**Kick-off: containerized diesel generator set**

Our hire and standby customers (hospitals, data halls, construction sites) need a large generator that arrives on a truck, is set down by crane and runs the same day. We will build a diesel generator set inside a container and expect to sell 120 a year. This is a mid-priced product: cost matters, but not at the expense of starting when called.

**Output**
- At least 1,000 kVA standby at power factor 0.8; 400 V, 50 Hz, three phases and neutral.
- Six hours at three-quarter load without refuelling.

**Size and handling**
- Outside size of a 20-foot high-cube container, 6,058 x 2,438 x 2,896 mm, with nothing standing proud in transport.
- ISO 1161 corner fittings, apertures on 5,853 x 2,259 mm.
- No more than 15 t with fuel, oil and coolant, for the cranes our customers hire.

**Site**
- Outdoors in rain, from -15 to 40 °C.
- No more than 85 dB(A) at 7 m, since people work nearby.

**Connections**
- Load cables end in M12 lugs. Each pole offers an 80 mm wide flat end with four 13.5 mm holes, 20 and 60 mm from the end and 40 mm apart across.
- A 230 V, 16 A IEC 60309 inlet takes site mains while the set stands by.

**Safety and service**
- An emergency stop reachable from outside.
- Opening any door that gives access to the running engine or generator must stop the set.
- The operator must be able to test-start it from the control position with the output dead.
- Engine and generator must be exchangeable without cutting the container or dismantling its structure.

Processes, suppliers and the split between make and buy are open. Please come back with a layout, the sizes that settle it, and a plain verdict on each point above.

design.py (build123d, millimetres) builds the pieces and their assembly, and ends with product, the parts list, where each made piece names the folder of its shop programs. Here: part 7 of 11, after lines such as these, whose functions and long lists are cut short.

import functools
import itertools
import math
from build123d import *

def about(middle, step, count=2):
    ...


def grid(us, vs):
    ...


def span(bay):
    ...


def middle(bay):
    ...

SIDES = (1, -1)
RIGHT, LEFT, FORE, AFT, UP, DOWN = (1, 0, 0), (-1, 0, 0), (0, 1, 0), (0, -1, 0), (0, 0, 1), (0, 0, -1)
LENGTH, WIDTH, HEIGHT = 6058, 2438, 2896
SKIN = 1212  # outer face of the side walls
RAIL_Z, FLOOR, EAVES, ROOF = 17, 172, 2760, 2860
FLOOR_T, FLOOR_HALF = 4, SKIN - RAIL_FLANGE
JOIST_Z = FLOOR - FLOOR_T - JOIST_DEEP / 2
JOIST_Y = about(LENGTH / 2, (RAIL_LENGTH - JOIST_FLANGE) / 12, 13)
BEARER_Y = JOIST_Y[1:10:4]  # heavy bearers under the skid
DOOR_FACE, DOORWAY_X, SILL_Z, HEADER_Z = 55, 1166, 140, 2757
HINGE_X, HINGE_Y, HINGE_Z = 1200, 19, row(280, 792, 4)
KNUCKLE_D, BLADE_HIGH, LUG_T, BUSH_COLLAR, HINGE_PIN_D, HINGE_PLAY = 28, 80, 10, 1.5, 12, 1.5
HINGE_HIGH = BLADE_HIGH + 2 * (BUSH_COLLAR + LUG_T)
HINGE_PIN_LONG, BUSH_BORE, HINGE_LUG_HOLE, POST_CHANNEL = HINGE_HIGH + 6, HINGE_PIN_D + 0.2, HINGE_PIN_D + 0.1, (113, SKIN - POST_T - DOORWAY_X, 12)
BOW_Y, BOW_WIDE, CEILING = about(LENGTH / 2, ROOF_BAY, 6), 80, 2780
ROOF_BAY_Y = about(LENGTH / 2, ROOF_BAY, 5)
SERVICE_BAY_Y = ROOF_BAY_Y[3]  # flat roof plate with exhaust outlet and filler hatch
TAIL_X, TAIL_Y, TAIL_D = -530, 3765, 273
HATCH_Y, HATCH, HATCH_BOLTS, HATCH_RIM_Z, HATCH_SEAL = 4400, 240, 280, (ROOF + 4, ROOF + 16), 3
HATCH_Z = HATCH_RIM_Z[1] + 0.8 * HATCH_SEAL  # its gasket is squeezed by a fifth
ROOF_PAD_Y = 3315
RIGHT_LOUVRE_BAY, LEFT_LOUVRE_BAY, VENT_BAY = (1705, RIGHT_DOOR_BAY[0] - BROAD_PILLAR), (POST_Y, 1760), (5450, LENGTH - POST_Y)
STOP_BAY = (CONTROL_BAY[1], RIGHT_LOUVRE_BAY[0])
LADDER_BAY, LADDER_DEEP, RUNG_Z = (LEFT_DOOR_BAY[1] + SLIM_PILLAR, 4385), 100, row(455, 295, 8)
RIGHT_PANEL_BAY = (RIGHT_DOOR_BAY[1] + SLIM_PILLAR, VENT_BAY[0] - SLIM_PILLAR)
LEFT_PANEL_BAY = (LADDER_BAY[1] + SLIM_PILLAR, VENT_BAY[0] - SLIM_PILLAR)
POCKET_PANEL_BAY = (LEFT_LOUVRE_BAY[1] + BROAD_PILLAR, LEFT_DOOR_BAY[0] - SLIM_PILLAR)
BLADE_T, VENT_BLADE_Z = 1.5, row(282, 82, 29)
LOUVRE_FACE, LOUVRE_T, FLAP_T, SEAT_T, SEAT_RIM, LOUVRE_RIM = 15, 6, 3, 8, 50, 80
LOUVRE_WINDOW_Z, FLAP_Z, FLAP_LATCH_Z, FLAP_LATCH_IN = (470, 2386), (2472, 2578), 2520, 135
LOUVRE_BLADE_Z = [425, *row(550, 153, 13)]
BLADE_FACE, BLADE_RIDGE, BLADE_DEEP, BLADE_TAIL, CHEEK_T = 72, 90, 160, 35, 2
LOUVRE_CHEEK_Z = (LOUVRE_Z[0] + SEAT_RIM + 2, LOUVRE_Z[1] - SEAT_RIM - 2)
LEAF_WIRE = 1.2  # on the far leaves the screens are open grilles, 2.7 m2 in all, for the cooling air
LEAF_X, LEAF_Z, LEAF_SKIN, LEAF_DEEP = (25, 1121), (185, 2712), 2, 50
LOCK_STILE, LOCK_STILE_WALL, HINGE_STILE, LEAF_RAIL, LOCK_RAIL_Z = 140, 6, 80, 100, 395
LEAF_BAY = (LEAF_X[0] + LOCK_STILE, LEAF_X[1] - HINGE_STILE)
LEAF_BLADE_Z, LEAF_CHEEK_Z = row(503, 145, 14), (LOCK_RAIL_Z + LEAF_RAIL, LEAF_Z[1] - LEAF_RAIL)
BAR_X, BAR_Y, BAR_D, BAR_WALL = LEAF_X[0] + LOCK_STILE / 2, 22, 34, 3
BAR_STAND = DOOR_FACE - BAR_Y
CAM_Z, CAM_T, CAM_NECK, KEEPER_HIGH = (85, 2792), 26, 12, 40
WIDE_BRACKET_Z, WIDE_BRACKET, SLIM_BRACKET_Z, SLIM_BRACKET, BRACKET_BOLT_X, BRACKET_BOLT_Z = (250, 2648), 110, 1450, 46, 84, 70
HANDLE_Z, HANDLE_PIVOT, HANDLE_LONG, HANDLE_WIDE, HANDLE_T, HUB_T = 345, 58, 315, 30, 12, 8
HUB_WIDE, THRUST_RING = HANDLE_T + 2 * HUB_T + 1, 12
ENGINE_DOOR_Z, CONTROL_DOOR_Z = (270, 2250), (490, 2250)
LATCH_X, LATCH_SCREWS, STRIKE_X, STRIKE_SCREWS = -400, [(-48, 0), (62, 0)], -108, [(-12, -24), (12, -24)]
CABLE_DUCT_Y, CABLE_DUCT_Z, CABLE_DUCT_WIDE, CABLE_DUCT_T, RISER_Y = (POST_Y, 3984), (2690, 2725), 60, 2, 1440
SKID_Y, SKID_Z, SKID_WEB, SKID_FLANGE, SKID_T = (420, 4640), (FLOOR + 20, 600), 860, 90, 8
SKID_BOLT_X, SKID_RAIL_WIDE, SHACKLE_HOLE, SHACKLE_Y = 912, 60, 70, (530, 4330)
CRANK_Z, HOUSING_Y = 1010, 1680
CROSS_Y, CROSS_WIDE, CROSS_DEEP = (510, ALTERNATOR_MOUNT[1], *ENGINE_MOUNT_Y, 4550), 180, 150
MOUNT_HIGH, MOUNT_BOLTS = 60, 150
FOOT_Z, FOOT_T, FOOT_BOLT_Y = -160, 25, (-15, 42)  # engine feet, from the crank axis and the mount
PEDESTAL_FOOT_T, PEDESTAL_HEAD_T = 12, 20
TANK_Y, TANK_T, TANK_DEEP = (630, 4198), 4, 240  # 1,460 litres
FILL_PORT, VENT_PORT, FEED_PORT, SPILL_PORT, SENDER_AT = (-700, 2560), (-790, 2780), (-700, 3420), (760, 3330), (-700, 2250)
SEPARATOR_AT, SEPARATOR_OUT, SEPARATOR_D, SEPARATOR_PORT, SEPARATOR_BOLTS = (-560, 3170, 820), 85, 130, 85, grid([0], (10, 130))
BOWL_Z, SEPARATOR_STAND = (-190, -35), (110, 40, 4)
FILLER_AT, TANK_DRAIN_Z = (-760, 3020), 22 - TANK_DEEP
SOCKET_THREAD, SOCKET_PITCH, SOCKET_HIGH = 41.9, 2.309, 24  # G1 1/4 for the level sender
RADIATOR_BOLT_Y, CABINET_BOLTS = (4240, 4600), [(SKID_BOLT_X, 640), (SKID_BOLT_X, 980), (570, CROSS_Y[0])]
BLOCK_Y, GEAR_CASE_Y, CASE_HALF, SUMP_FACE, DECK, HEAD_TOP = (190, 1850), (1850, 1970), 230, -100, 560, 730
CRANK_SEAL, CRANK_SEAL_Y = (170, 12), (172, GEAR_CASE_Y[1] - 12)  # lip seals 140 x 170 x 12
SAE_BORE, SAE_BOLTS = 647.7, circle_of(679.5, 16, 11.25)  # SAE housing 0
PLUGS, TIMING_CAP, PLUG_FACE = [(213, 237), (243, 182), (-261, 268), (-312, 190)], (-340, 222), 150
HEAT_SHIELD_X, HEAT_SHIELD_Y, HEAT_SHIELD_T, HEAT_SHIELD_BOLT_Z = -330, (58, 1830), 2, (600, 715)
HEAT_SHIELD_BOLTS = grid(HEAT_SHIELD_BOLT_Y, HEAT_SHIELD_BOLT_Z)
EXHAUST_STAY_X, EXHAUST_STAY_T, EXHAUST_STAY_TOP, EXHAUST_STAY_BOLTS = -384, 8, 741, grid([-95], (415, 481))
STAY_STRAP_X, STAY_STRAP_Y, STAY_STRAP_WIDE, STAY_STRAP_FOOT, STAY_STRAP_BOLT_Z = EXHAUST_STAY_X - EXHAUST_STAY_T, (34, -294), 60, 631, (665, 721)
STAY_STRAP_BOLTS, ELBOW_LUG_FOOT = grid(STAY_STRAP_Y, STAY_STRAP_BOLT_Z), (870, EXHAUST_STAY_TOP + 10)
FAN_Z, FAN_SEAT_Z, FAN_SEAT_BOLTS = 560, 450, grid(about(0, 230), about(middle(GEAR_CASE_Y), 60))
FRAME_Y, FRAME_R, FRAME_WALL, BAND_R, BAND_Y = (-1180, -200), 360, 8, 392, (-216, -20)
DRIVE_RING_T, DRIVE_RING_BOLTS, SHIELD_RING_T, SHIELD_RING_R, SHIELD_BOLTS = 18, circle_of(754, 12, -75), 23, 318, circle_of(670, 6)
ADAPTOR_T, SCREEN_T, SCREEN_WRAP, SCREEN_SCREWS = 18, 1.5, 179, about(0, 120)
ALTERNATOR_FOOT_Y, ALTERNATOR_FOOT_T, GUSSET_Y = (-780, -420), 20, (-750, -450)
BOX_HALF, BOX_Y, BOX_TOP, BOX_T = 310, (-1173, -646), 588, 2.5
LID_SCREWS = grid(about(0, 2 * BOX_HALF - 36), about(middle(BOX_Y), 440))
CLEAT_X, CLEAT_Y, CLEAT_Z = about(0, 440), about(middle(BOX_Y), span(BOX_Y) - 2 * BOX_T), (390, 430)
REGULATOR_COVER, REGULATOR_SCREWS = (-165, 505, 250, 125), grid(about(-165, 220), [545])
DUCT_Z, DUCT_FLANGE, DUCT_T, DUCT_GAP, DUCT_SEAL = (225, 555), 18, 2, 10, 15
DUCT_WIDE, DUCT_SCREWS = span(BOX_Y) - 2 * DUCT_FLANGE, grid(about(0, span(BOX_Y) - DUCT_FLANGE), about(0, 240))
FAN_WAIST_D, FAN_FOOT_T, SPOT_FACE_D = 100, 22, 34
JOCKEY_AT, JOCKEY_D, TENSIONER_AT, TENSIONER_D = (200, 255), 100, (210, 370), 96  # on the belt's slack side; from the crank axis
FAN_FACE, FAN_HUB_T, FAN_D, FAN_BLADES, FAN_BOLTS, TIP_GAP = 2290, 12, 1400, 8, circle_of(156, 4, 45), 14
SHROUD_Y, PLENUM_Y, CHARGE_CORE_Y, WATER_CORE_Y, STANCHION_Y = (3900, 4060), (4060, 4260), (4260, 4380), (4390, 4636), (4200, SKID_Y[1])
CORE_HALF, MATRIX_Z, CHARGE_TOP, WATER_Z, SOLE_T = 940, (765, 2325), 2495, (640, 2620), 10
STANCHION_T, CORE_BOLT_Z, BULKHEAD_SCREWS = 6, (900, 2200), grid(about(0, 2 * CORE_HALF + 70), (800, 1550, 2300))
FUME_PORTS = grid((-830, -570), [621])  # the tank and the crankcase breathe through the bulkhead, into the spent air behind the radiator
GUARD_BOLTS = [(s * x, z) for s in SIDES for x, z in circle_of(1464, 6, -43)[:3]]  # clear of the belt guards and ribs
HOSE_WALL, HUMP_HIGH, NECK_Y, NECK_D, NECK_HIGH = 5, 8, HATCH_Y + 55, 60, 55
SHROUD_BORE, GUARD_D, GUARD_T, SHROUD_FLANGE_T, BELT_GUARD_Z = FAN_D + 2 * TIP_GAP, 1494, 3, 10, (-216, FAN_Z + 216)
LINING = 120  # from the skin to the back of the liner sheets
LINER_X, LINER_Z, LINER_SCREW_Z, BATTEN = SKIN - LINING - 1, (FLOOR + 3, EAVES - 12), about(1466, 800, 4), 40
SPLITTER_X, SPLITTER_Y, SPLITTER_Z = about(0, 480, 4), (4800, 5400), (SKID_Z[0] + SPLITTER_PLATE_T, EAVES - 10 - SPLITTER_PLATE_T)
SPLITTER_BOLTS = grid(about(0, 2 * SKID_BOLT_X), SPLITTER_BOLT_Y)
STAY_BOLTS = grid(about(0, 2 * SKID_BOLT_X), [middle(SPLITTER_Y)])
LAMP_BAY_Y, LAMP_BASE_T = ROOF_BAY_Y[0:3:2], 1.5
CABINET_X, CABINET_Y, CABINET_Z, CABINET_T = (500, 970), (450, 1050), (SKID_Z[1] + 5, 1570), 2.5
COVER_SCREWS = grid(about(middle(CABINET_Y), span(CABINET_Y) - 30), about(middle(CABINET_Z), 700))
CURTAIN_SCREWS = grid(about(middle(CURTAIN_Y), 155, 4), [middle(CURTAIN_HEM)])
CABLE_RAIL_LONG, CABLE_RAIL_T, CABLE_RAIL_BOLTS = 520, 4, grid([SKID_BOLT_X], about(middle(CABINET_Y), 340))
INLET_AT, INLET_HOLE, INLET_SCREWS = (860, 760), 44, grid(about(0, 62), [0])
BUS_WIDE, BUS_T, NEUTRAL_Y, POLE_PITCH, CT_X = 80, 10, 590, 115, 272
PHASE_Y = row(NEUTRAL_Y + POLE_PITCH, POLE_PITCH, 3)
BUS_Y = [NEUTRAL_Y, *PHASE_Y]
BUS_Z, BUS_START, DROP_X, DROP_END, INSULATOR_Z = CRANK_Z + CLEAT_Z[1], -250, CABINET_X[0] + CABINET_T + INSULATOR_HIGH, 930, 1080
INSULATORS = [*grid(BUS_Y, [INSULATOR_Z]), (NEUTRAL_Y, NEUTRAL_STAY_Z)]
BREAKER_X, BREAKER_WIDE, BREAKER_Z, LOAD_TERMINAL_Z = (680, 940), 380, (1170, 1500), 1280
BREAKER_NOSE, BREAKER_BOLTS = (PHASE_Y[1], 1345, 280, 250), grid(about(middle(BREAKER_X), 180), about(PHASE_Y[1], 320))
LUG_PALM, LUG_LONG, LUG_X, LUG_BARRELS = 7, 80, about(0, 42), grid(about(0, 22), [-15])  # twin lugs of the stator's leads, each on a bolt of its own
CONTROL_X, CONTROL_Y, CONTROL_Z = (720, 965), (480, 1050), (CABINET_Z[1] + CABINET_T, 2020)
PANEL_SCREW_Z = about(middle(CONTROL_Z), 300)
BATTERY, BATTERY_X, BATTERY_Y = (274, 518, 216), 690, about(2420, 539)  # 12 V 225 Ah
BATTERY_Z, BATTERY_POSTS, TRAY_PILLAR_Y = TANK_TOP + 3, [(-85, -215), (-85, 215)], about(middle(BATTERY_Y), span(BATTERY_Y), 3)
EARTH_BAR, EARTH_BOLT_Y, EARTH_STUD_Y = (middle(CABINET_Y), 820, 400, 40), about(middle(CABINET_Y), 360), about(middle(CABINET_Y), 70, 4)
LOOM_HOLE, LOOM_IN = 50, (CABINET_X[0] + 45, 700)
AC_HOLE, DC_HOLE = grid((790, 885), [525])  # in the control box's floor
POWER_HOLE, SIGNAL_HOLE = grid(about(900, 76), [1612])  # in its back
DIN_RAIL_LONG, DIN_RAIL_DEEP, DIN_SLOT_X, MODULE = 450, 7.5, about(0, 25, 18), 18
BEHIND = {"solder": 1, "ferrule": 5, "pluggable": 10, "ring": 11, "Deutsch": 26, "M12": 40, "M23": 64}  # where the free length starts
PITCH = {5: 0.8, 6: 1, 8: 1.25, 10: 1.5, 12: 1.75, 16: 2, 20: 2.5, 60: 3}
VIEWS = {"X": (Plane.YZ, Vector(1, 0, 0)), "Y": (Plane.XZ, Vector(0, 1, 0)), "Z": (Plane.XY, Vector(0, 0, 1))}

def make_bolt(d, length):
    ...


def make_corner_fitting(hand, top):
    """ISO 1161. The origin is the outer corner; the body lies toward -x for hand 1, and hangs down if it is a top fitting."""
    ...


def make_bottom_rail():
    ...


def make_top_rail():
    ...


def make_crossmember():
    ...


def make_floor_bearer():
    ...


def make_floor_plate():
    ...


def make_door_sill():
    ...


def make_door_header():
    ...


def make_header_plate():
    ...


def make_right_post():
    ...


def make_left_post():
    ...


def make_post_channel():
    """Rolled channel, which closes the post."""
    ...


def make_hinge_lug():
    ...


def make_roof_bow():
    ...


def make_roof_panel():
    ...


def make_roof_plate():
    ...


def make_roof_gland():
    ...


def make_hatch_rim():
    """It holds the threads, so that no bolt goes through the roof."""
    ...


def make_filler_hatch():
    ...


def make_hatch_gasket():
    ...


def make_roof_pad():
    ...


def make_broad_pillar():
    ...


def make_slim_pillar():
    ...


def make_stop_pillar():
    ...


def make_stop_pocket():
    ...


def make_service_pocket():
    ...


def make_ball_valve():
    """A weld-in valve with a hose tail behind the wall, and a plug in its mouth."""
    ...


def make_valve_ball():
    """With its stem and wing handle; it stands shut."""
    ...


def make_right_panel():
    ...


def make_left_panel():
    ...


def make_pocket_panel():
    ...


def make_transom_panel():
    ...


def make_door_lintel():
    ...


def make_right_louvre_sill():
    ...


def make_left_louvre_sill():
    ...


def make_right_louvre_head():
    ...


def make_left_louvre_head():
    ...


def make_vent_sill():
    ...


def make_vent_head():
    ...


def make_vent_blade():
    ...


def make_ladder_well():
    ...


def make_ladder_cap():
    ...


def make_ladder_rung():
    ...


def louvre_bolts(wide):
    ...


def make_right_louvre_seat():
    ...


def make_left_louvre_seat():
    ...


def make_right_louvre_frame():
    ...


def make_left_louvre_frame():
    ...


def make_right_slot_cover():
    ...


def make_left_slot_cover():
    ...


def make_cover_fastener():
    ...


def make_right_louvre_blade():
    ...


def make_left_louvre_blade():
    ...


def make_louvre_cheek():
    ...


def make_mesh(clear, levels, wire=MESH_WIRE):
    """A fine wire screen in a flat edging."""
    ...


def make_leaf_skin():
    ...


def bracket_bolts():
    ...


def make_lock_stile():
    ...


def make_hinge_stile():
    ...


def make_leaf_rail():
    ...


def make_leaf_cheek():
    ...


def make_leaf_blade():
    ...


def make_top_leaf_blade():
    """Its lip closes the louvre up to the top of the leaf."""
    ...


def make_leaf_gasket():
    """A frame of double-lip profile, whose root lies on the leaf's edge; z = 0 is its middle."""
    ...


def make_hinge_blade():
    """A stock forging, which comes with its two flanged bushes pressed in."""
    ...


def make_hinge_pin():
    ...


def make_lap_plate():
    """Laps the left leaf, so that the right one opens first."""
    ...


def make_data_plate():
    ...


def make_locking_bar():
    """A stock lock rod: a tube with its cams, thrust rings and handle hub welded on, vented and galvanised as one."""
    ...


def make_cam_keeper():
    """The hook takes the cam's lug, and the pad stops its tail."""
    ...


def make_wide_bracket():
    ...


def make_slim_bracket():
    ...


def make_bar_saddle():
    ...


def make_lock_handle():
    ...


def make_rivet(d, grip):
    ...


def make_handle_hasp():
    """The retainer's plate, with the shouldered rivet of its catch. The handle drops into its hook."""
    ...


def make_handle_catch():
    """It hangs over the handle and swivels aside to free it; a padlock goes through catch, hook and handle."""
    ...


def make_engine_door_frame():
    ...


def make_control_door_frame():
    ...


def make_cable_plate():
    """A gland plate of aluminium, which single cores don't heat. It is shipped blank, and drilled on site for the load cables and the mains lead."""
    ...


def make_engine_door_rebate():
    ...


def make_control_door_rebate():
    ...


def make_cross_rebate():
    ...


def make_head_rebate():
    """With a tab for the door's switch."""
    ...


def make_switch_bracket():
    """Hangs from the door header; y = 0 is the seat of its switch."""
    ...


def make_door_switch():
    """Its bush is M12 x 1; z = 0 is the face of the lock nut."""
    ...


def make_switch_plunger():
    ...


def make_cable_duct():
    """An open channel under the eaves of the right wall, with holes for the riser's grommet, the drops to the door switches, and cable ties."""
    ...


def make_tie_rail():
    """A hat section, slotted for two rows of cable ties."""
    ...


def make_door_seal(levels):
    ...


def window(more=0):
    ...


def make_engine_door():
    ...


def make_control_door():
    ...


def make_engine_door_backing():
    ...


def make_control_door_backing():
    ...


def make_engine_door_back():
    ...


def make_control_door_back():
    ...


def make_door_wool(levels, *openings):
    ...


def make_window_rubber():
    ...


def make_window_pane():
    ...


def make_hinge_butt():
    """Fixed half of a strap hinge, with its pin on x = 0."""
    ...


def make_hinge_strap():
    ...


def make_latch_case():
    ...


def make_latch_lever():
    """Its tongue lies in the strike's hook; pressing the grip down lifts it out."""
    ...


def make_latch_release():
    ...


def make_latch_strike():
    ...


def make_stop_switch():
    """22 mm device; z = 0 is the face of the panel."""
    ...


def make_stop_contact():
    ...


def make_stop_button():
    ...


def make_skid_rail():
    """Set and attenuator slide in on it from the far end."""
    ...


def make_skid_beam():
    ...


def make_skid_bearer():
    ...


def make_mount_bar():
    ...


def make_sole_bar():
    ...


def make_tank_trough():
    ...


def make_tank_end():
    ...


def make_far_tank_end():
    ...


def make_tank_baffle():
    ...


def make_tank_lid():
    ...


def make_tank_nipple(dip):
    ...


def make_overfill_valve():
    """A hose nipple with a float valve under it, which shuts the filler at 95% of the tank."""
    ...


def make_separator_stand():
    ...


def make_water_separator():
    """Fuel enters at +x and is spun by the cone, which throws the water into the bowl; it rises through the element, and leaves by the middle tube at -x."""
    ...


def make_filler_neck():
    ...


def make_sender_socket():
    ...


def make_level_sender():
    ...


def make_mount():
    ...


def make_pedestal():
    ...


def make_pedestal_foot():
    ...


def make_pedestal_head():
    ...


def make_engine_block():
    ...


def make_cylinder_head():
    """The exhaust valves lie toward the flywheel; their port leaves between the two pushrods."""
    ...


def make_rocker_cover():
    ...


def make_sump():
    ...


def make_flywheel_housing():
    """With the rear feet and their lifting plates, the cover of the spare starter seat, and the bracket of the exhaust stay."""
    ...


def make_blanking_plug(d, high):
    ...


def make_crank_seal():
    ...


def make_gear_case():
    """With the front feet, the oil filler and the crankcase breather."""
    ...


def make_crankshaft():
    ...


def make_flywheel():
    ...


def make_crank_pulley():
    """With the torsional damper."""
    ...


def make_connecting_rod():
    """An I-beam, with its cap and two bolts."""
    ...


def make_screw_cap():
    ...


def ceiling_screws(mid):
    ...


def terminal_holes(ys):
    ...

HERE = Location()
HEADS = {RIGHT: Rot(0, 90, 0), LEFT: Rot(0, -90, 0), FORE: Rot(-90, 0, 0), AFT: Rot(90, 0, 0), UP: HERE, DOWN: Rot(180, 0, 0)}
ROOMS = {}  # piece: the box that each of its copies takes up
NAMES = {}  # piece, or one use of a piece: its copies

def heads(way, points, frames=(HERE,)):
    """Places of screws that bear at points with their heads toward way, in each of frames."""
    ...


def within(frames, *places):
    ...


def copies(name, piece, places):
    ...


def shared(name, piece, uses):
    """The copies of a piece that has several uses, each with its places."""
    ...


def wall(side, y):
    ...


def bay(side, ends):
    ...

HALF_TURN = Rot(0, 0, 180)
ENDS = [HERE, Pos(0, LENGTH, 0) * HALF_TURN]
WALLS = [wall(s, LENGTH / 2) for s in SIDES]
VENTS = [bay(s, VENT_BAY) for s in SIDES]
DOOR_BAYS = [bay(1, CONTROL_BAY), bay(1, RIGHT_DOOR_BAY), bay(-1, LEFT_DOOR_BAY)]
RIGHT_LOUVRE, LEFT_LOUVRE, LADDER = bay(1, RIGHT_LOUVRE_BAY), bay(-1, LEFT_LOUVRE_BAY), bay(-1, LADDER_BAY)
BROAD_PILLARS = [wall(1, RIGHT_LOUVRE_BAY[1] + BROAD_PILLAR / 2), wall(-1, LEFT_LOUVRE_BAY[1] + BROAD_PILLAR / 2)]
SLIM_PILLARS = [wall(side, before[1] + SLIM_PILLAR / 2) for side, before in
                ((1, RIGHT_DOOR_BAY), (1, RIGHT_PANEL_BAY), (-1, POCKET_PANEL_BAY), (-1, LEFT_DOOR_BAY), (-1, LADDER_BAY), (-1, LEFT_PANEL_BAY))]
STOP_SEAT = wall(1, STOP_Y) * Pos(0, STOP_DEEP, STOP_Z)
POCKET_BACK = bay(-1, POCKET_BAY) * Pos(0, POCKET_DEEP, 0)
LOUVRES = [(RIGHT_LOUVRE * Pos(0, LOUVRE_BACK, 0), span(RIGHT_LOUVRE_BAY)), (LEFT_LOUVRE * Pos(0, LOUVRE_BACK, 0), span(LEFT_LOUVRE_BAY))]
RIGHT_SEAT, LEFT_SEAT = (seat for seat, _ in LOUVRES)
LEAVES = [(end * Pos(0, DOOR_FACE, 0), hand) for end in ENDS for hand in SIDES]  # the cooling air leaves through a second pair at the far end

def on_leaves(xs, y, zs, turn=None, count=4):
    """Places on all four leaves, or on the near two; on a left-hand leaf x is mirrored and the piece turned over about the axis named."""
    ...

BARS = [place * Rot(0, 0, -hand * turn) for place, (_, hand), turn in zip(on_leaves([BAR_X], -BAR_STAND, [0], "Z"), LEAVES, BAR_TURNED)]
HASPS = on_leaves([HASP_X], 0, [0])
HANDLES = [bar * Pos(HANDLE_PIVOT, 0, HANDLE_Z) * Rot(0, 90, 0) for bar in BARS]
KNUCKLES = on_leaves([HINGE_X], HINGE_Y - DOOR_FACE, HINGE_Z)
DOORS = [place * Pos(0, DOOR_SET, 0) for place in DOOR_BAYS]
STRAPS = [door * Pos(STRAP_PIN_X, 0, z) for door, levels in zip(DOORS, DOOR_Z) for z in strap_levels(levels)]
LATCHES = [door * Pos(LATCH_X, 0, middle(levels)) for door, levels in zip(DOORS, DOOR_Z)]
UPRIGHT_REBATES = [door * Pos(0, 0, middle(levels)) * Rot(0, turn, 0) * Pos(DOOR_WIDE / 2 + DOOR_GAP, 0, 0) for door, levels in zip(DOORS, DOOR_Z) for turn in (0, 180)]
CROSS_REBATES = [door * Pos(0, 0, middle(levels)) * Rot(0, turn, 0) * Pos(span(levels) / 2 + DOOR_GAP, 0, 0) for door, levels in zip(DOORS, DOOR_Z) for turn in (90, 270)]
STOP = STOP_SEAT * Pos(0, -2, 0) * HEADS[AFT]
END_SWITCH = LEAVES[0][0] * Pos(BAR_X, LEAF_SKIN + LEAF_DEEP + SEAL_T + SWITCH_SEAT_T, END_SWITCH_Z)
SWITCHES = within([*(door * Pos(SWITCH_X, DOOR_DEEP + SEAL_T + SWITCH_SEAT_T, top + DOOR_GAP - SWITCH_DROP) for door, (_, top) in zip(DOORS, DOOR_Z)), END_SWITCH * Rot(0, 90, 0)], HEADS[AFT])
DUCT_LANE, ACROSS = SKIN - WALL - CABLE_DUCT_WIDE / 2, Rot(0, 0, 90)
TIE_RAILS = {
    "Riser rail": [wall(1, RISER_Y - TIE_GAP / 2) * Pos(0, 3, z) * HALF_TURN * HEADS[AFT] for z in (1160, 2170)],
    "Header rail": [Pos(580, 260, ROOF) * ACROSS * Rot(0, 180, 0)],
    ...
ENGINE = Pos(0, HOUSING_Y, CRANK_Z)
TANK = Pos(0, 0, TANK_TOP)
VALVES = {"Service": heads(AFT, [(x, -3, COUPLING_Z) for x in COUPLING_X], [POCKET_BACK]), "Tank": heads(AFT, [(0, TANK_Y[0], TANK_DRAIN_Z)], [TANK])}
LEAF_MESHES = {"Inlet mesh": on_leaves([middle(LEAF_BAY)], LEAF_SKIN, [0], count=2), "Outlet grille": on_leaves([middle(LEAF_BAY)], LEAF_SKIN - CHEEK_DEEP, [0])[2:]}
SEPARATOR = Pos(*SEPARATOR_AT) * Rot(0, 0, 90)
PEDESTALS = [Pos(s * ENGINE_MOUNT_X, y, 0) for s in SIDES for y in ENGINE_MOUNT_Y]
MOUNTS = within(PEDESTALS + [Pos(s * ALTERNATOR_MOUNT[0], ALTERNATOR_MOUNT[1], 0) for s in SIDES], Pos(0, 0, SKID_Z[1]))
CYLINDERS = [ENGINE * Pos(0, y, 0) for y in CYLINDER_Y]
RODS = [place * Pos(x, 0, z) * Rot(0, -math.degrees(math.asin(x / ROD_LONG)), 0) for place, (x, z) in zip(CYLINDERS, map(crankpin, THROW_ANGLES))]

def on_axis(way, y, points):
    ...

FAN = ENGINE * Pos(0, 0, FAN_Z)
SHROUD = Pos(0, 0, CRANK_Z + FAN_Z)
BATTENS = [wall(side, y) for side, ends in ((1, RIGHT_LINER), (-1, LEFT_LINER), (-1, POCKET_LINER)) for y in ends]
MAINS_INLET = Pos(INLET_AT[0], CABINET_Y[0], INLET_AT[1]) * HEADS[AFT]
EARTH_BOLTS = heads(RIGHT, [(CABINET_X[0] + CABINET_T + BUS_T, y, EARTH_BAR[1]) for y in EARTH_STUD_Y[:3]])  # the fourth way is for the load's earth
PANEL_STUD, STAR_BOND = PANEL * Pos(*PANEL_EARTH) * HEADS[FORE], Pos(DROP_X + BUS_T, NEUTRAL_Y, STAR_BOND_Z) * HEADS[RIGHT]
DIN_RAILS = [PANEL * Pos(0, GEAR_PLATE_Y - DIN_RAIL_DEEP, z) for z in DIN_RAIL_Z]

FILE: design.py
SHEET_SCREWS = {
    "Lid screw": heads(UP, [(x, y, BOX_TOP + BOX_T) for x, y in LID_SCREWS], [ENGINE]),
    "Regulator screw": on_axis(FORE, BOX_Y[1] + BOX_T, REGULATOR_SCREWS),
    "Duct screw": heads(RIGHT, [(BOX_HALF + DUCT_T, middle(BOX_Y) + y, middle(DUCT_Z) + z) for y, z in DUCT_SCREWS], [ENGINE]),
    "Liner screw": heads(FORE, [(0, LINING + 1, z) for z in LINER_SCREW_Z], BATTENS),
    "Cover screw": heads(RIGHT, [(CABINET_X[1] + 2, y, z) for y, z in COVER_SCREWS]),
    "Panel screw": [Pos(CONTROL_X[1] - 16, y, z) * HEADS[way] for way, y in zip((AFT, FORE), CONTROL_Y) for z in PANEL_SCREW_Z],
    "Rail screw": heads(AFT, [(x, DIN_RAIL_DEEP - 1, 0) for x in DIN_SLOT_X[::17]], DIN_RAILS),
    "Ceiling screw": heads(DOWN, [(x, y, CEILING - 1 - LAMP_BASE_T * (x == 0 and mid in LAMP_BAY_Y)) for mid in ROOF_BAY_Y for x, y in ceiling_screws(mid)]),
    "Inlet screw": heads(UP, [(x, y, 6) for x, y in INLET_SCREWS], [MAINS_INLET]),
    "Curtain screw": heads(LEFT, [(CABINET_X[1], y, z) for y, z in CURTAIN_SCREWS])}
PANEL_BOLTS = {
    "Hatch bolt": heads(UP, [(x, y, HATCH_Z + 3) for x, y in grid(about(0, HATCH_BOLTS), about(HATCH_Y, HATCH_BOLTS))]),
    "Louvre bolt": [seat * Pos(x, -LOUVRE_T, z) * HEADS[AFT] for seat, wide in LOUVRES for x, z in louvre_bolts(wide)],
    "Bracket bolt": heads(AFT, [(x, -4, z) for x, z in bracket_bolts()], on_leaves([BAR_X], 0, [0])),
    "Guard bolt": heads(AFT, [(x, SHROUD_Y[0] - GUARD_T, z) for x, z in GUARD_BOLTS], [SHROUD]),
    "Cabinet bolt": heads(UP, [(x, y, CABINET_Z[0]) for x, y in CABINET_BOLTS])}
JOINT_BOLTS = {
    "Line terminal bolt": heads(UP, [(x, y, BUS_Z + BUS_T) for x, y in terminal_holes(PHASE_Y)]),
    "Load terminal bolt": heads(DOWN, [(x, y, LOAD_TERMINAL_Z - BUS_T) for x, y in terminal_holes(PHASE_Y)]),
    "Lug bolt": heads(UP, [(x, y, BUS_Z + BUS_T) for y, x in grid(BUS_Y, LUG_X)]),
    "Link bolt": heads(UP, [(x, y, BUS_Z + BUS_T) for x, y in terminal_holes([NEUTRAL_Y])])}
INSULATOR_BOLTS = {
    "Insulator foot bolt": heads(LEFT, [(CABINET_X[0], y, z) for y, z in INSULATORS]),
    "Cable rail bolt": heads(UP, [(x, y, CABINET_Z[0] + CABLE_RAIL_T) for x, y in CABLE_RAIL_BOLTS]),
    "Cleat bolt": [place for way, y in zip((AFT, FORE), BOX_Y) for place in on_axis(way, y, grid(CLEAT_X, [middle(CLEAT_Z)]))]}
FITTING_BOLTS = {
    "Earth bar bolt": heads(LEFT, [(CABINET_X[0], y, EARTH_BAR[1]) for y in EARTH_BOLT_Y]),
    "Earth lead bolt": EARTH_BOLTS,
    "Heat shield bolt": heads(LEFT, [(HEAT_SHIELD_X - HEAT_SHIELD_T, y, z) for y, z in HEAT_SHIELD_BOLTS], [ENGINE]),
    "Separator bolt": heads(AFT, [(x, -SEPARATOR_STAND[2], z) for x, z in SEPARATOR_BOLTS], [SEPARATOR]),
    "Breaker bolt": heads(DOWN, [(x, y, BREAKER_Z[0] - 4) for x, y in BREAKER_BOLTS]),
    "Strap bolt": heads(UP, [(BATTERY_X, y, BATTERY_Z + BATTERY[2] + 6) for y in TRAY_PILLAR_Y]),
    "Star bond bolt": [STAR_BOND]}
LONG_FITTING_BOLTS = {
    "Adaptor bolt": on_axis(AFT, FRAME_Y[1] - DRIVE_RING_T, DRIVE_RING_BOLTS),
    "Bar bolt": heads(UP, [(x, y, BUS_Z + BUS_T) for x, y in grid(CLEAT_X, BUS_Y)])}
SHORT_FLANGE_BOLTS = {
    "Core bolt": [Pos(s * (CORE_HALF + STANCHION_T), middle(ends), z) * HEADS[s, 0, 0] for s in SIDES for ends, z in grid((CHARGE_CORE_Y, WATER_CORE_Y), CORE_BOLT_Z)],
    "Stay bolt": heads(DOWN, [(x, y, SPLITTER_Z[1]) for x, y in STAY_BOLTS]),
    "Splitter bolt": heads(UP, [(x, y, SPLITTER_Z[0]) for x, y in SPLITTER_BOLTS])}
LONG_FLANGE_BOLTS = {
    "Mount bolt": heads(UP, [(x, 0, 5) for x in about(0, MOUNT_BOLTS)], MOUNTS),
    "Fan bolt": heads(FORE, [(x, FAN_FACE + FAN_HUB_T, z) for x, z in FAN_BOLTS], [FAN]),
    "Sole bolt": heads(UP, [(s * SKID_BOLT_X, y, SKID_Z[1] + SOLE_T) for s, y in grid(SIDES, RADIATOR_BOLT_Y)]),
    "Housing bolt": on_axis(AFT, -ADAPTOR_T, SAE_BOLTS),
    "Tensioner bolt": on_axis(FORE, GEAR_CASE_Y[1] + 22, [TENSIONER_AT]),
    "Exhaust stay bolt": heads(LEFT, [(STAY_STRAP_X, y, z) for y, z in EXHAUST_STAY_BOLTS], [ENGINE]),
    "Stay strap bolt": heads(LEFT, [(STAY_STRAP_X - EXHAUST_STAY_T, y, z) for y, z in STAY_STRAP_BOLTS], [ENGINE])}
ENGINE_BOLTS = {
    "Pedestal bolt": heads(UP, [(0, 0, MOUNT_HIGH + PEDESTAL_FOOT_T)], MOUNTS[:4]),
    "Alternator bolt": heads(UP, [(0, 0, MOUNT_HIGH + ALTERNATOR_FOOT_T)], MOUNTS[4:]),
    "Engine foot bolt": heads(UP, [(0, y, CRANK_Z + FOOT_Z + FOOT_T) for y in FOOT_BOLT_Y], PEDESTALS),
    "Fan housing bolt": heads(UP, [(x, y, FAN_SEAT_Z + FAN_FOOT_T) for x, y in FAN_SEAT_BOLTS], [ENGINE])}
GROMMETS = {
    "Tail grommet": heads(FORE, [(LOOM_IN[0], CABINET_Y[1] - CABINET_T, LOOM_IN[1])]),
    "Loom grommet": heads(LEFT, [(CONTROL_X[0] + 2, *hole) for hole in (POWER_HOLE, SIGNAL_HOLE)]),
    "Bulkhead grommet": heads(FORE, [(x, STANCHION_Y[1], z) for x, z in FUME_PORTS]),
    "Top grommet": [Pos(*hole, CONTROL_Z[0]) for hole in (AC_HOLE, DC_HOLE)],
    "Duct grommet": heads(DOWN, [(DUCT_LANE, RISER_Y, CABLE_DUCT_Z[0] + CABLE_DUCT_T)])}
JOINT_NUTS = {
    "Lug nut": heads(DOWN, [(x, y, BUS_Z - LUG_PALM) for y, x in grid(BUS_Y, LUG_X)]),
    "Link nut": heads(DOWN, [(x, y, BUS_Z - BUS_T) for x, y in terminal_holes([NEUTRAL_Y])]),
    "Stay strap nut": heads(RIGHT, [(EXHAUST_STAY_X, y, z) for y, z in STAY_STRAP_BOLTS], [ENGINE])}


# ---------------------------------------------------------------- words for the product
def every(*names):
    """The copies of these pieces; a copy's own name stands for itself."""
    return [copy for name in names for copy in NAMES.get(name, [name])]


def share(k, count, *names):
    """The copies that belong to the k-th of count like units."""
    return [copy for name in names for copy in NAMES[name][k * len(NAMES[name]) // count:(k + 1) * len(NAMES[name]) // count]]


def room(copy):
    name, _, number = copy.rpartition("-")
    return ROOMS[name][int(number) - 1]


def joined(how, name, *others):
    """Joins each copy of a piece to those copies of the others that it lies against."""
    def meet(a, b):
        laps = sorted(min(p[1], q[1]) - max(p[0], q[0]) for p, q in zip(room(a), room(b)))
        return laps[0] > -0.3 and laps[1] > 0.5
    return [[a, b, how] for a in every(name) for other in others for b in every(other) if (other != name or a < b) and meet(a, b)]


def put(way, travel, *names):
    return {"put": every(*names), "from": list(way), "travel": travel}


def singly(way, travel, *names):
    return [put(way, travel, copy) for copy in every(*names)]


def led(path, *names):
    return {"put": every(*names), "path": [list(move) for move in path]}


def inward(axis, travel, *names):
    """Two steps for each piece: its copies come from the nearer side (axis 0) or end (axis 1); from the middle if travel is negative."""
    steps = []
    for name, side in grid(names, SIDES):
        half = [copy for copy in every(name) if side * (sum(room(copy)[axis]) - axis * LENGTH) > 0]
        way = [side * (1 if travel > 0 else -1) * (k == axis) for k in range(3)]
        steps += [put(way, abs(travel), *half)] if half else []
    return steps


def toward(frame, way):
    return [round(v, 6) for v in (frame * Pos(*way)).position - frame.position]


def spot(frame, *point):
    return [round(v, 3) for v in (frame * Pos(*point)).position]


def made(material, finish, *names, **words):
    return {name: {"folder": name.lower().replace(" ", "_"), "material": material, "finish": finish, **words} for name in names}


def bought(title, material, finish, grams, **words):
    return {"bought": title, "material": material, "finish": finish, "grams": grams, **words}


def threads(d, axis, start, end, places, male=False, pitch=None):
    plane, way = VIEWS[axis]
    return [{"male": male, "d": d, "pitch": pitch or PITCH[d], "from": list(plane.from_local_coords(p) + way * start), "to": list(plane.from_local_coords(p) + way * end)} for p in places]


def terminal(on, by, seat, frame=HERE, **words):
    """An end of a harness; the last way of a ring's seat is its stud's."""
    at, out, way = seat
    return {"on": on, "by": by, "at": spot(frame, *at), "out": toward(frame, out), "row": toward(frame, way), **words}


def ring_on(on, d, stud, out, lift=0, **words):
    """A ring terminal under a bolt's head, on a washer or boss that is lift high."""
    return terminal(on, f"ring M{d}", (spot(stud, 0, 0, lift), out, toward(stud, UP)), **words)


def hold(at, way, frame=HERE, **words):
    """Without words, a loose breakout."""
    return {**words, "at": spot(frame, *at), "along": toward(frame, way)}


def tied(on, ties, name, bundles, frame=HERE, **words):
    """Cable ties on the seats of one name; bundles has the diameter at each seat that is used, by its number."""
    bundles = bundles if isinstance(bundles, dict) else dict(enumerate(bundles, 1))
    return {f"{name} {k}": hold(Vector(at) + Vector(out).normalized() * bundles[k] / 2, way, frame, tie=on, **words) for k, (at, out, way) in enumerate(ties[name], 1) if k in bundles}


def run(*via, frame=HERE, **words):
    return {"via": [step if isinstance(step, str) else spot(frame, *step) for step in via], **words}


def free_length(first, points, last, corner):
    """The length from one end or hold, through the points, to the next: along a smooth line, or if it is dressed, less what each square corner saves."""
    def start(node):
        return Vector(node["at"]) + (Vector(node["out"]).normalized() * BEHIND.get(node["by"].split()[0], 0) if "out" in node and "drawn" not in node else Vector())

    def leaving(node, onward):
        way = Vector(node.get("out", node.get("along"))).normalized()
        if len(node) == 2 and abs(way.dot(onward)) < 0.15:  # the stem of a loose tee
            return onward
        return way if "out" in node or way.dot(onward) > 0 else -way

    knots = [start(first), *map(Vector, points), start(last)]
    legs = [(b - a).normalized() for a, b in zip(knots, knots[1:])]
    if corner:
        return round(sum((b - a).length for a, b in zip(knots, knots[1:])) - corner * sum(1 - a.dot(b) for a, b in zip(legs, legs[1:])))
    ways = [leaving(first, legs[0]), *((a + b).normalized() for a, b in zip(legs, legs[1:])), -leaving(last, -legs[-1])]
    arcs = [Edge.make_bezier(p, p + a * (q - p).length * 0.36, q - b * (q - p).length * 0.36, q) for p, q, a, b in zip(knots, knots[1:], ways, ways[1:])]
    return math.ceil(sum(arc.length for arc in arcs) - 0.1)


def harness(name, after, ends, holds, runs, wires, cables=(), corner=5):
    """Gives each stretch of its runs the length that it is cut to."""
    nodes, cut = ends | holds, []
    for each in runs:
        via = each["via"]
        stops = [k for k, step in enumerate(via) if isinstance(step, str)]
        stretches = [[free_length(nodes[via[a]], via[a + 1:b], nodes[via[b]], corner if "dressed" in each else 0), *via[a + 1:b + 1]] for a, b in zip(stops, stops[1:])]
        cut.append({**each, "via": sum(stretches, via[:1])})
    ends = {name: {word: end[word] for word in ("board", "ref")} if "board" in end else end for name, end in ends.items()}
    return {"name": name, "after": every(after)[-1], "ends": ends, "holds": holds, "runs": cut, "wires": [list(wire) for wire in wires], "cables": list(cables)}


def cable(kind, d, first, last, *cores):
    return {"kind": kind, "d": d, "from": first, "to": last, "cores": [[net, str(a), str(b), colour, amps] for net, a, b, colour, amps in cores]}


STEEL, STAINLESS, GALVANISED = "mild steel S235", "stainless steel 304", "galvanised steel DX51D"
WHITE, BLACK, GREY, BEIGE, OLIVE, DULL_ZINC = "#e4e8ee paint", "#17181b paint", "#a3a6a6 paint", "#d3ceb4 paint", "#8e9286 paint", "#70767a paint"

if __name__ == "__main__":
    assembly = Compound(children=[
        *copies("Bottom right corner", make_corner_fitting(1, False), within(ENDS, Pos(WIDTH / 2, 0, 0))),  # Bottom right corner
        *copies("Bottom left corner", make_corner_fitting(-1, False), within(ENDS, Pos(-WIDTH / 2, 0, 0))),  # Bottom left corner
        *copies("Top right corner", make_corner_fitting(1, True), within(ENDS, Pos(WIDTH / 2, 0, HEIGHT))),  # Top right corner
        *copies("Top left corner", make_corner_fitting(-1, True), within(ENDS, Pos(-WIDTH / 2, 0, HEIGHT))),  # Top left corner
        *copies("Bottom rail", make_bottom_rail(), WALLS),  # Bottom rail
        *copies("Top rail", make_top_rail(), WALLS),  # Top rail
        *copies("Crossmember", make_crossmember(), [Pos(0, y, JOIST_Z) * Rot(90 if y > LENGTH / 2 else -90, 0, 0) for y in JOIST_Y if y not in BEARER_Y]),  # Crossmember
        *copies("Floor bearer", make_floor_bearer(), [Pos(0, y, 0) for y in BEARER_Y]),  # Floor bearer
        *copies("Floor plate", make_floor_plate(), [Pos(x, LENGTH / 2, FLOOR) for x in about(0, FLOOR_HALF)]),  # Floor plate
        *copies("Door sill", make_door_sill(), ENDS),  # Door sill
        *copies("Door header", make_door_header(), ENDS),  # Door header
        *copies("Header plate", make_header_plate(), ENDS),  # Header plate
        *copies("Right post", make_right_post(), within(ENDS, Pos(SKIN, 0, 0))),  # Right post
        *copies("Left post", make_left_post(), within(ENDS, Pos(-SKIN, 0, 0))),  # Left post
        *copies("Post channel", make_post_channel(), within(ENDS, *(Pos(s * DOORWAY_X, DOOR_FACE + POST_CHANNEL[0] / 2, 0) * Rot(0, 0, -90 * s) for s in SIDES))),  # Post channel

        *copies("Hinge lug", make_hinge_lug(), within(ENDS, *(Pos(s * HINGE_X, HINGE_Y, z) for s in SIDES for level in HINGE_Z for z in about(level, HINGE_HIGH - LUG_T)))),  # Hinge lug
        *copies("Roof bow", make_roof_bow(), [Pos(0, y, 0) for y in BOW_Y]),  # Roof bow
        *copies("Roof panel", make_roof_panel(), [Pos(0, y, ROOF) for y in ROOF_BAY_Y if y != SERVICE_BAY_Y]),  # Roof panel
        *copies("Roof plate", make_roof_plate(), [Pos(0, SERVICE_BAY_Y, ROOF)]),  # Roof plate
        *copies("Roof gland", make_roof_gland(), [Pos(TAIL_X, TAIL_Y, 0)]),  # Roof gland
        *copies("Hatch rim", make_hatch_rim(), [Pos(0, HATCH_Y, 0)]),  # Hatch rim
        *copies("Hatch gasket", make_hatch_gasket(), [Pos(0, HATCH_Y, HATCH_RIM_Z[1])]),  # Hatch gasket
        *copies("Filler hatch", make_filler_hatch(), [Pos(0, HATCH_Y, HATCH_Z)]),  # Filler hatch
        *copies("Roof pad", make_roof_pad(), [wall(-1, ROOF_PAD_Y)]),  # Roof pad
        *copies("Broad pillar", make_broad_pillar(), BROAD_PILLARS),  # Broad pillar
        *copies("Slim pillar", make_slim_pillar(), SLIM_PILLARS),  # Slim pillar
        *copies("Stop pillar", make_stop_pillar(), [bay(1, STOP_BAY)]),  # Stop pillar
        *copies("Stop pocket", make_stop_pocket(), [STOP_SEAT * HALF_TURN]),  # Stop pocket
        *copies("Service pocket", make_service_pocket(), [POCKET_BACK * HALF_TURN]),  # Service pocket
        *shared("Ball valve", make_ball_valve(), {f"{use} valve": places for use, places in VALVES.items()}),  # Ball valve
        *shared("Valve ball", make_valve_ball(), {f"{use} ball": places for use, places in VALVES.items()}),  # Valve ball
        *copies("Right panel", make_right_panel(), [bay(1, RIGHT_PANEL_BAY)]),  # Right panel
        *copies("Left panel", make_left_panel(), [bay(-1, LEFT_PANEL_BAY)]),  # Left panel
        *copies("Pocket panel", make_pocket_panel(), [bay(-1, POCKET_PANEL_BAY)]),  # Pocket panel
        *copies("Transom panel", make_transom_panel(), DOOR_BAYS),  # Transom panel
        *copies("Door lintel", make_door_lintel(), DOOR_BAYS),  # Door lintel
        *copies("Right louvre sill", make_right_louvre_sill(), [RIGHT_LOUVRE]),  # Right louvre sill
        *copies("Left louvre sill", make_left_louvre_sill(), [LEFT_LOUVRE]),  # Left louvre sill
        *copies("Right louvre head", make_right_louvre_head(), [RIGHT_LOUVRE]),  # Right louvre head
        *copies("Left louvre head", make_left_louvre_head(), [LEFT_LOUVRE]),  # Left louvre head
        *copies("Vent sill", make_vent_sill(), VENTS),  # Vent sill
        *copies("Vent head", make_vent_head(), VENTS),  # Vent head
        *copies("Vent blade", make_vent_blade(), within(VENTS, *(Pos(0, 14, z) for z in VENT_BLADE_Z))),  # Vent blade
        *copies("Ladder well", make_ladder_well(), [LADDER]),  # Ladder well
        *copies("Ladder cap", make_ladder_cap(), [LADDER]),  # Ladder cap
        *copies("Ladder rung", make_ladder_rung(), [LADDER * Pos(0, 2, z) for z in RUNG_Z]),  # Ladder rung
        *copies("Right louvre seat", make_right_louvre_seat(), [RIGHT_SEAT]),  # Right louvre seat
        *copies("Left louvre seat", make_left_louvre_seat(), [LEFT_SEAT]),  # Left louvre seat
        *copies("Right louvre frame", make_right_louvre_frame(), [RIGHT_SEAT]),  # Right louvre frame
        *copies("Left louvre frame", make_left_louvre_frame(), [LEFT_SEAT]),  # Left louvre frame
        *copies("Right slot cover", make_right_slot_cover(), [RIGHT_SEAT]),  # Right slot cover
        *copies("Left slot cover", make_left_slot_cover(), [LEFT_SEAT]),  # Left slot cover
        *copies("Cover fastener", make_cover_fastener(), [seat * Pos(x, -LOUVRE_T - FLAP_T, FLAP_LATCH_Z) * HEADS[AFT] for seat, wide in LOUVRES for x in about(0, wide - 2 * FLAP_LATCH_IN)]),  # Cover fastener
        *copies("Right louvre blade", make_right_louvre_blade(), [RIGHT_SEAT * Pos(0, 0, z) for z in LOUVRE_BLADE_Z]),  # Right louvre blade
        *copies("Left louvre blade", make_left_louvre_blade(), [LEFT_SEAT * Pos(0, 0, z) for z in LOUVRE_BLADE_Z]),  # Left louvre blade
        *copies("Louvre cheek", make_louvre_cheek(), [seat * Pos(x, 0, 0) for seat, wide in LOUVRES for x in about(0, wide - 2 * LOUVRE_RIM + CHEEK_T)]),  # Louvre cheek
        *copies("Right louvre mesh", make_mesh(span(RIGHT_LOUVRE_BAY) - 2 * LOUVRE_RIM, LOUVRE_CHEEK_Z), [RIGHT_SEAT]),  # Right louvre mesh
        *copies("Left louvre mesh", make_mesh(span(LEFT_LOUVRE_BAY) - 2 * LOUVRE_RIM, LOUVRE_CHEEK_Z), [LEFT_SEAT]),  # Left louvre mesh
        *copies("Leaf skin", make_leaf_skin(), on_leaves([0], LEAF_SKIN / 2, [0], "Z")),  # Leaf skin
        *copies("Lock stile", make_lock_stile(), on_leaves([BAR_X], LEAF_SKIN, [0])),  # Lock stile
        *copies("Hinge stile", make_hinge_stile(), on_leaves([LEAF_X[1] - HINGE_STILE / 2], LEAF_SKIN, [0])),  # Hinge stile
        *copies("Leaf rail", make_leaf_rail(), on_leaves([middle(LEAF_BAY)], LEAF_SKIN, [LEAF_Z[0], LOCK_RAIL_Z, LEAF_Z[1] - LEAF_RAIL])),  # Leaf rail
        *copies("Leaf cheek", make_leaf_cheek(), on_leaves(about(middle(LEAF_BAY), span(LEAF_BAY) - CHEEK_T), LEAF_SKIN, [0], count=2)),  # Leaf cheek
        *copies("Leaf blade", make_leaf_blade(), on_leaves([middle(LEAF_BAY)], LEAF_SKIN, LEAF_BLADE_Z[:-1], count=2)),  # Leaf blade
        *copies("Top leaf blade", make_top_leaf_blade(), on_leaves([middle(LEAF_BAY)], LEAF_SKIN, LEAF_BLADE_Z[-1:], count=2)),  # Top leaf blade
        *shared("Leaf mesh", make_mesh(span(LEAF_BAY) - 2 * CHEEK_T, LEAF_CHEEK_Z, LEAF_WIRE), LEAF_MESHES),  # Leaf mesh
        *copies("Leaf gasket", make_leaf_gasket(), on_leaves([0], 0, [middle(LEAF_Z)], "Y")),  # Leaf gasket
        *copies("Hinge blade", make_hinge_blade(), on_leaves([HINGE_X], HINGE_Y - DOOR_FACE, HINGE_Z, "Y")),  # Hinge blade
        *copies("Hinge pin", make_hinge_pin(), KNUCKLES),  # Hinge pin
        *copies("Lap plate", make_lap_plate(), [face for face, hand in LEAVES if hand > 0]),  # Lap plate
        *copies("Data plate", make_data_plate(), [LEAVES[0][0]]),  # Data plate
        *copies("Locking bar", make_locking_bar(), BARS),  # Locking bar
        *copies("Cam keeper", make_cam_keeper(), on_leaves([BAR_X], -BAR_STAND, CAM_Z, "Y")),  # Cam keeper
        *copies("Wide bracket", make_wide_bracket(), on_leaves([BAR_X], -BAR_STAND, WIDE_BRACKET_Z)),  # Wide bracket
        *copies("Slim bracket", make_slim_bracket(), on_leaves([BAR_X], -BAR_STAND, [SLIM_BRACKET_Z])),  # Slim bracket
        *copies("Bar saddle", make_bar_saddle(), on_leaves([BAR_X], -BAR_STAND, [*WIDE_BRACKET_Z, SLIM_BRACKET_Z])),  # Bar saddle
        *copies("Lock handle", make_lock_handle(), HANDLES),  # Lock handle
        *copies("Handle rivet", make_rivet(10, HUB_WIDE), heads(AFT, [(HANDLE_PIVOT, -HUB_WIDE / 2, HANDLE_Z)], BARS)),  # Handle rivet
        *copies("Handle hasp", make_handle_hasp(), HASPS),  # Handle hasp
        *copies("Handle catch", make_handle_catch(), HASPS),  # Handle catch
        *copies("Control door frame", make_control_door_frame(), DOORS[:1]),  # Control door frame
        *copies("Engine door frame", make_engine_door_frame(), DOORS[1:]),  # Engine door frame
        *copies("Cable plate", make_cable_plate(), DOORS[:1]),  # Cable plate
        *copies("Control door rebate", make_control_door_rebate(), UPRIGHT_REBATES[:2]),  # Control door rebate
        *copies("Engine door rebate", make_engine_door_rebate(), UPRIGHT_REBATES[2:]),  # Engine door rebate
        *copies("Cross rebate", make_cross_rebate(), CROSS_REBATES[::2]),  # Cross rebate
        *copies("Head rebate", make_head_rebate(), CROSS_REBATES[1::2]),  # Head rebate
        *copies("Control door seal", make_door_seal(CONTROL_DOOR_Z), DOORS[:1]),  # Control door seal
        *copies("Engine door seal", make_door_seal(ENGINE_DOOR_Z), DOORS[1:]),  # Engine door seal
        *copies("Control door", make_control_door(), DOORS[:1]),  # Control door
        *copies("Engine door", make_engine_door(), DOORS[1:]),  # Engine door
        *copies("Control door backing", make_control_door_backing(), DOORS[:1]),  # Control door backing
        *copies("Engine door backing", make_engine_door_backing(), DOORS[1:]),  # Engine door backing
        *copies("Control door wool", make_door_wool(CONTROL_DOOR_Z, window(20)), DOORS[:1]),  # Control door wool
        *copies("Engine door wool", make_door_wool(ENGINE_DOOR_Z), DOORS[1:]),  # Engine door wool
        *copies("Control door back", make_control_door_back(), DOORS[:1]),  # Control door back
        *copies("Engine door back", make_engine_door_back(), DOORS[1:]),  # Engine door back
        *copies("Window rubber", make_window_rubber(), DOORS[:1]),  # Window rubber
        *copies("Window pane", make_window_pane(), DOORS[:1]),  # Window pane
        *copies("Hinge butt", make_hinge_butt(), STRAPS),  # Hinge butt
        *copies("Hinge strap", make_hinge_strap(), STRAPS),  # Hinge strap
        *copies("Latch case", make_latch_case(), LATCHES),  # Latch case
        *copies("Latch lever", make_latch_lever(), LATCHES),  # Latch lever
        *copies("Latch release", make_latch_release(), LATCHES),  # Latch release
        *copies("Latch strike", make_latch_strike(), within(LATCHES, Pos(STRIKE_X, 0, 0))),  # Latch strike
        *copies("Stop switch", make_stop_switch(), [STOP]),  # Stop switch
        *copies("Stop contact", make_stop_contact(), [STOP]),  # Stop contact
        *copies("Stop button", make_stop_button(), [STOP]),  # Stop button
        *copies("Switch bracket", make_switch_bracket(), [END_SWITCH]),  # Switch bracket
        *copies("Door switch", make_door_switch(), SWITCHES),  # Door switch
        *copies("Switch plunger", make_switch_plunger(), SWITCHES),  # Switch plunger
        *copies("Cable duct", make_cable_duct(), [wall(1, 0)]),  # Cable duct
        *shared("Tie rail", make_tie_rail(), TIE_RAILS),  # Tie rail
        *copies("Skid rail", make_skid_rail(), [Pos(s * SKID_BOLT_X, 0, 0) for s in SIDES]),  # Skid rail
        *copies("Skid beam", make_skid_beam(), [Pos(s * SKID_WEB, 0, middle(SKID_Z)) * Rot(0, 90 - 90 * s, 0) for s in SIDES]),  # Skid beam
        *copies("Skid bearer", make_skid_bearer(), [Pos(0, y, SKID_Z[1]) for y in CROSS_Y]),  # Skid bearer
        *copies("Mount bar", make_mount_bar(), [Pos(0, y, SKID_Z[1]) for y in CROSS_Y[1:4]]),  # Mount bar
        *copies("Sole bar", make_sole_bar(), [Pos(s * SKID_BOLT_X, 0, SKID_Z[1]) for s in SIDES]),  # Sole bar
        *copies("Skid bolt", make_bolt(16, 25), heads(UP, [(s * SKID_BOLT_X, y, SKID_Z[0] + SKID_T) for s, y in grid(SIDES, BEARER_Y)])),  # Skid bolt
        *copies("Tank trough", make_tank_trough(), [TANK]),  # Tank trough
        *copies("Tank end", make_tank_end(), [TANK * Pos(0, TANK_Y[0] + TANK_T / 2, 0)]),  # Tank end
        *copies("Far tank end", make_far_tank_end(), [TANK * Pos(0, TANK_Y[1] - TANK_T / 2, 0)]),  # Far tank end
        *copies("Tank baffle", make_tank_baffle(), [TANK * Pos(0, y, 0) for y in about(middle(TANK_Y), 1100)]),  # Tank baffle
        *copies("Tank lid", make_tank_lid(), [TANK]),  # Tank lid
        *copies("Tank nipple", make_tank_nipple(TANK_T), [TANK * Pos(*VENT_PORT, 0)]),  # Tank nipple
        *copies("Dip pipe", make_tank_nipple(TANK_DEEP - 20), [TANK * Pos(x, y, 0) for x, y in (FEED_PORT, SPILL_PORT)]),  # Dip pipe
        *copies("Sender socket", make_sender_socket(), [TANK * Pos(*SENDER_AT, SOCKET_HIGH)]),  # Sender socket
        *copies("Level sender", make_level_sender(), [TANK * Pos(*SENDER_AT, SOCKET_HIGH)]),  # Level sender
        *copies("Filler neck", make_filler_neck(), [TANK * Pos(*FILLER_AT, 0)]),  # Filler neck
        *copies("Filler cap", make_screw_cap(), [TANK * Pos(*FILLER_AT, 3 * NECK_HIGH)]),  # Filler cap
        *copies("Overfill valve", make_overfill_valve(), [TANK * Pos(*FILL_PORT, 0)]),  # Overfill valve
        *copies("Separator stand", make_separator_stand(), [SEPARATOR]),  # Separator stand
        *copies("Water separator", make_water_separator(), [SEPARATOR]),  # Water separator
        *copies("Mount", make_mount(), MOUNTS),  # Mount
        *copies("Pedestal", make_pedestal(), [place * Rot(0, 0, 180 * (place.position.X < 0)) for place in PEDESTALS]),  # Pedestal
        *copies("Pedestal foot", make_pedestal_foot(), within(MOUNTS[:4], Pos(0, 0, MOUNT_HIGH))),  # Pedestal foot
        *copies("Pedestal head", make_pedestal_head(), within(PEDESTALS, Pos(0, 0, CRANK_Z + FOOT_Z))),  # Pedestal head
        *copies("Engine block", make_engine_block(), [ENGINE]),  # Engine block
        *copies("Cylinder head", make_cylinder_head(), CYLINDERS),  # Cylinder head
        *copies("Rocker cover", make_rocker_cover(), within(CYLINDERS, Pos(0, 0, HEAD_TOP))),  # Rocker cover
        *copies("Sump", make_sump(), [ENGINE]),  # Sump
        *copies("Flywheel housing", make_flywheel_housing(), [ENGINE]),  # Flywheel housing
        *copies("Blanking plug", make_blanking_plug(20, 4), [ENGINE * Pos(x, PLUG_FACE, z) for x, z in PLUGS]),  # Blanking plug
        *copies("Timing cap", make_blanking_plug(40, 16), [ENGINE * Pos(TIMING_CAP[0], PLUG_FACE, TIMING_CAP[1])]),  # Timing cap
        *copies("Crank seal", make_crank_seal(), [ENGINE * Pos(0, CRANK_SEAL_Y[0] + CRANK_SEAL[1], 0) * HALF_TURN, ENGINE * Pos(0, CRANK_SEAL_Y[1], 0)]),  # Crank seal
        *copies("Gear case", make_gear_case(), [ENGINE]),  # Gear case
        *copies("Crankshaft", make_crankshaft(), [ENGINE]),  # Crankshaft
        *copies("Flywheel", make_flywheel(), [ENGINE]),  # Flywheel
        *copies("Crank pulley", make_crank_pulley(), [ENGINE]),  # Crank pulley
        *copies("Connecting rod", make_connecting_rod(), RODS),  # Connecting rod
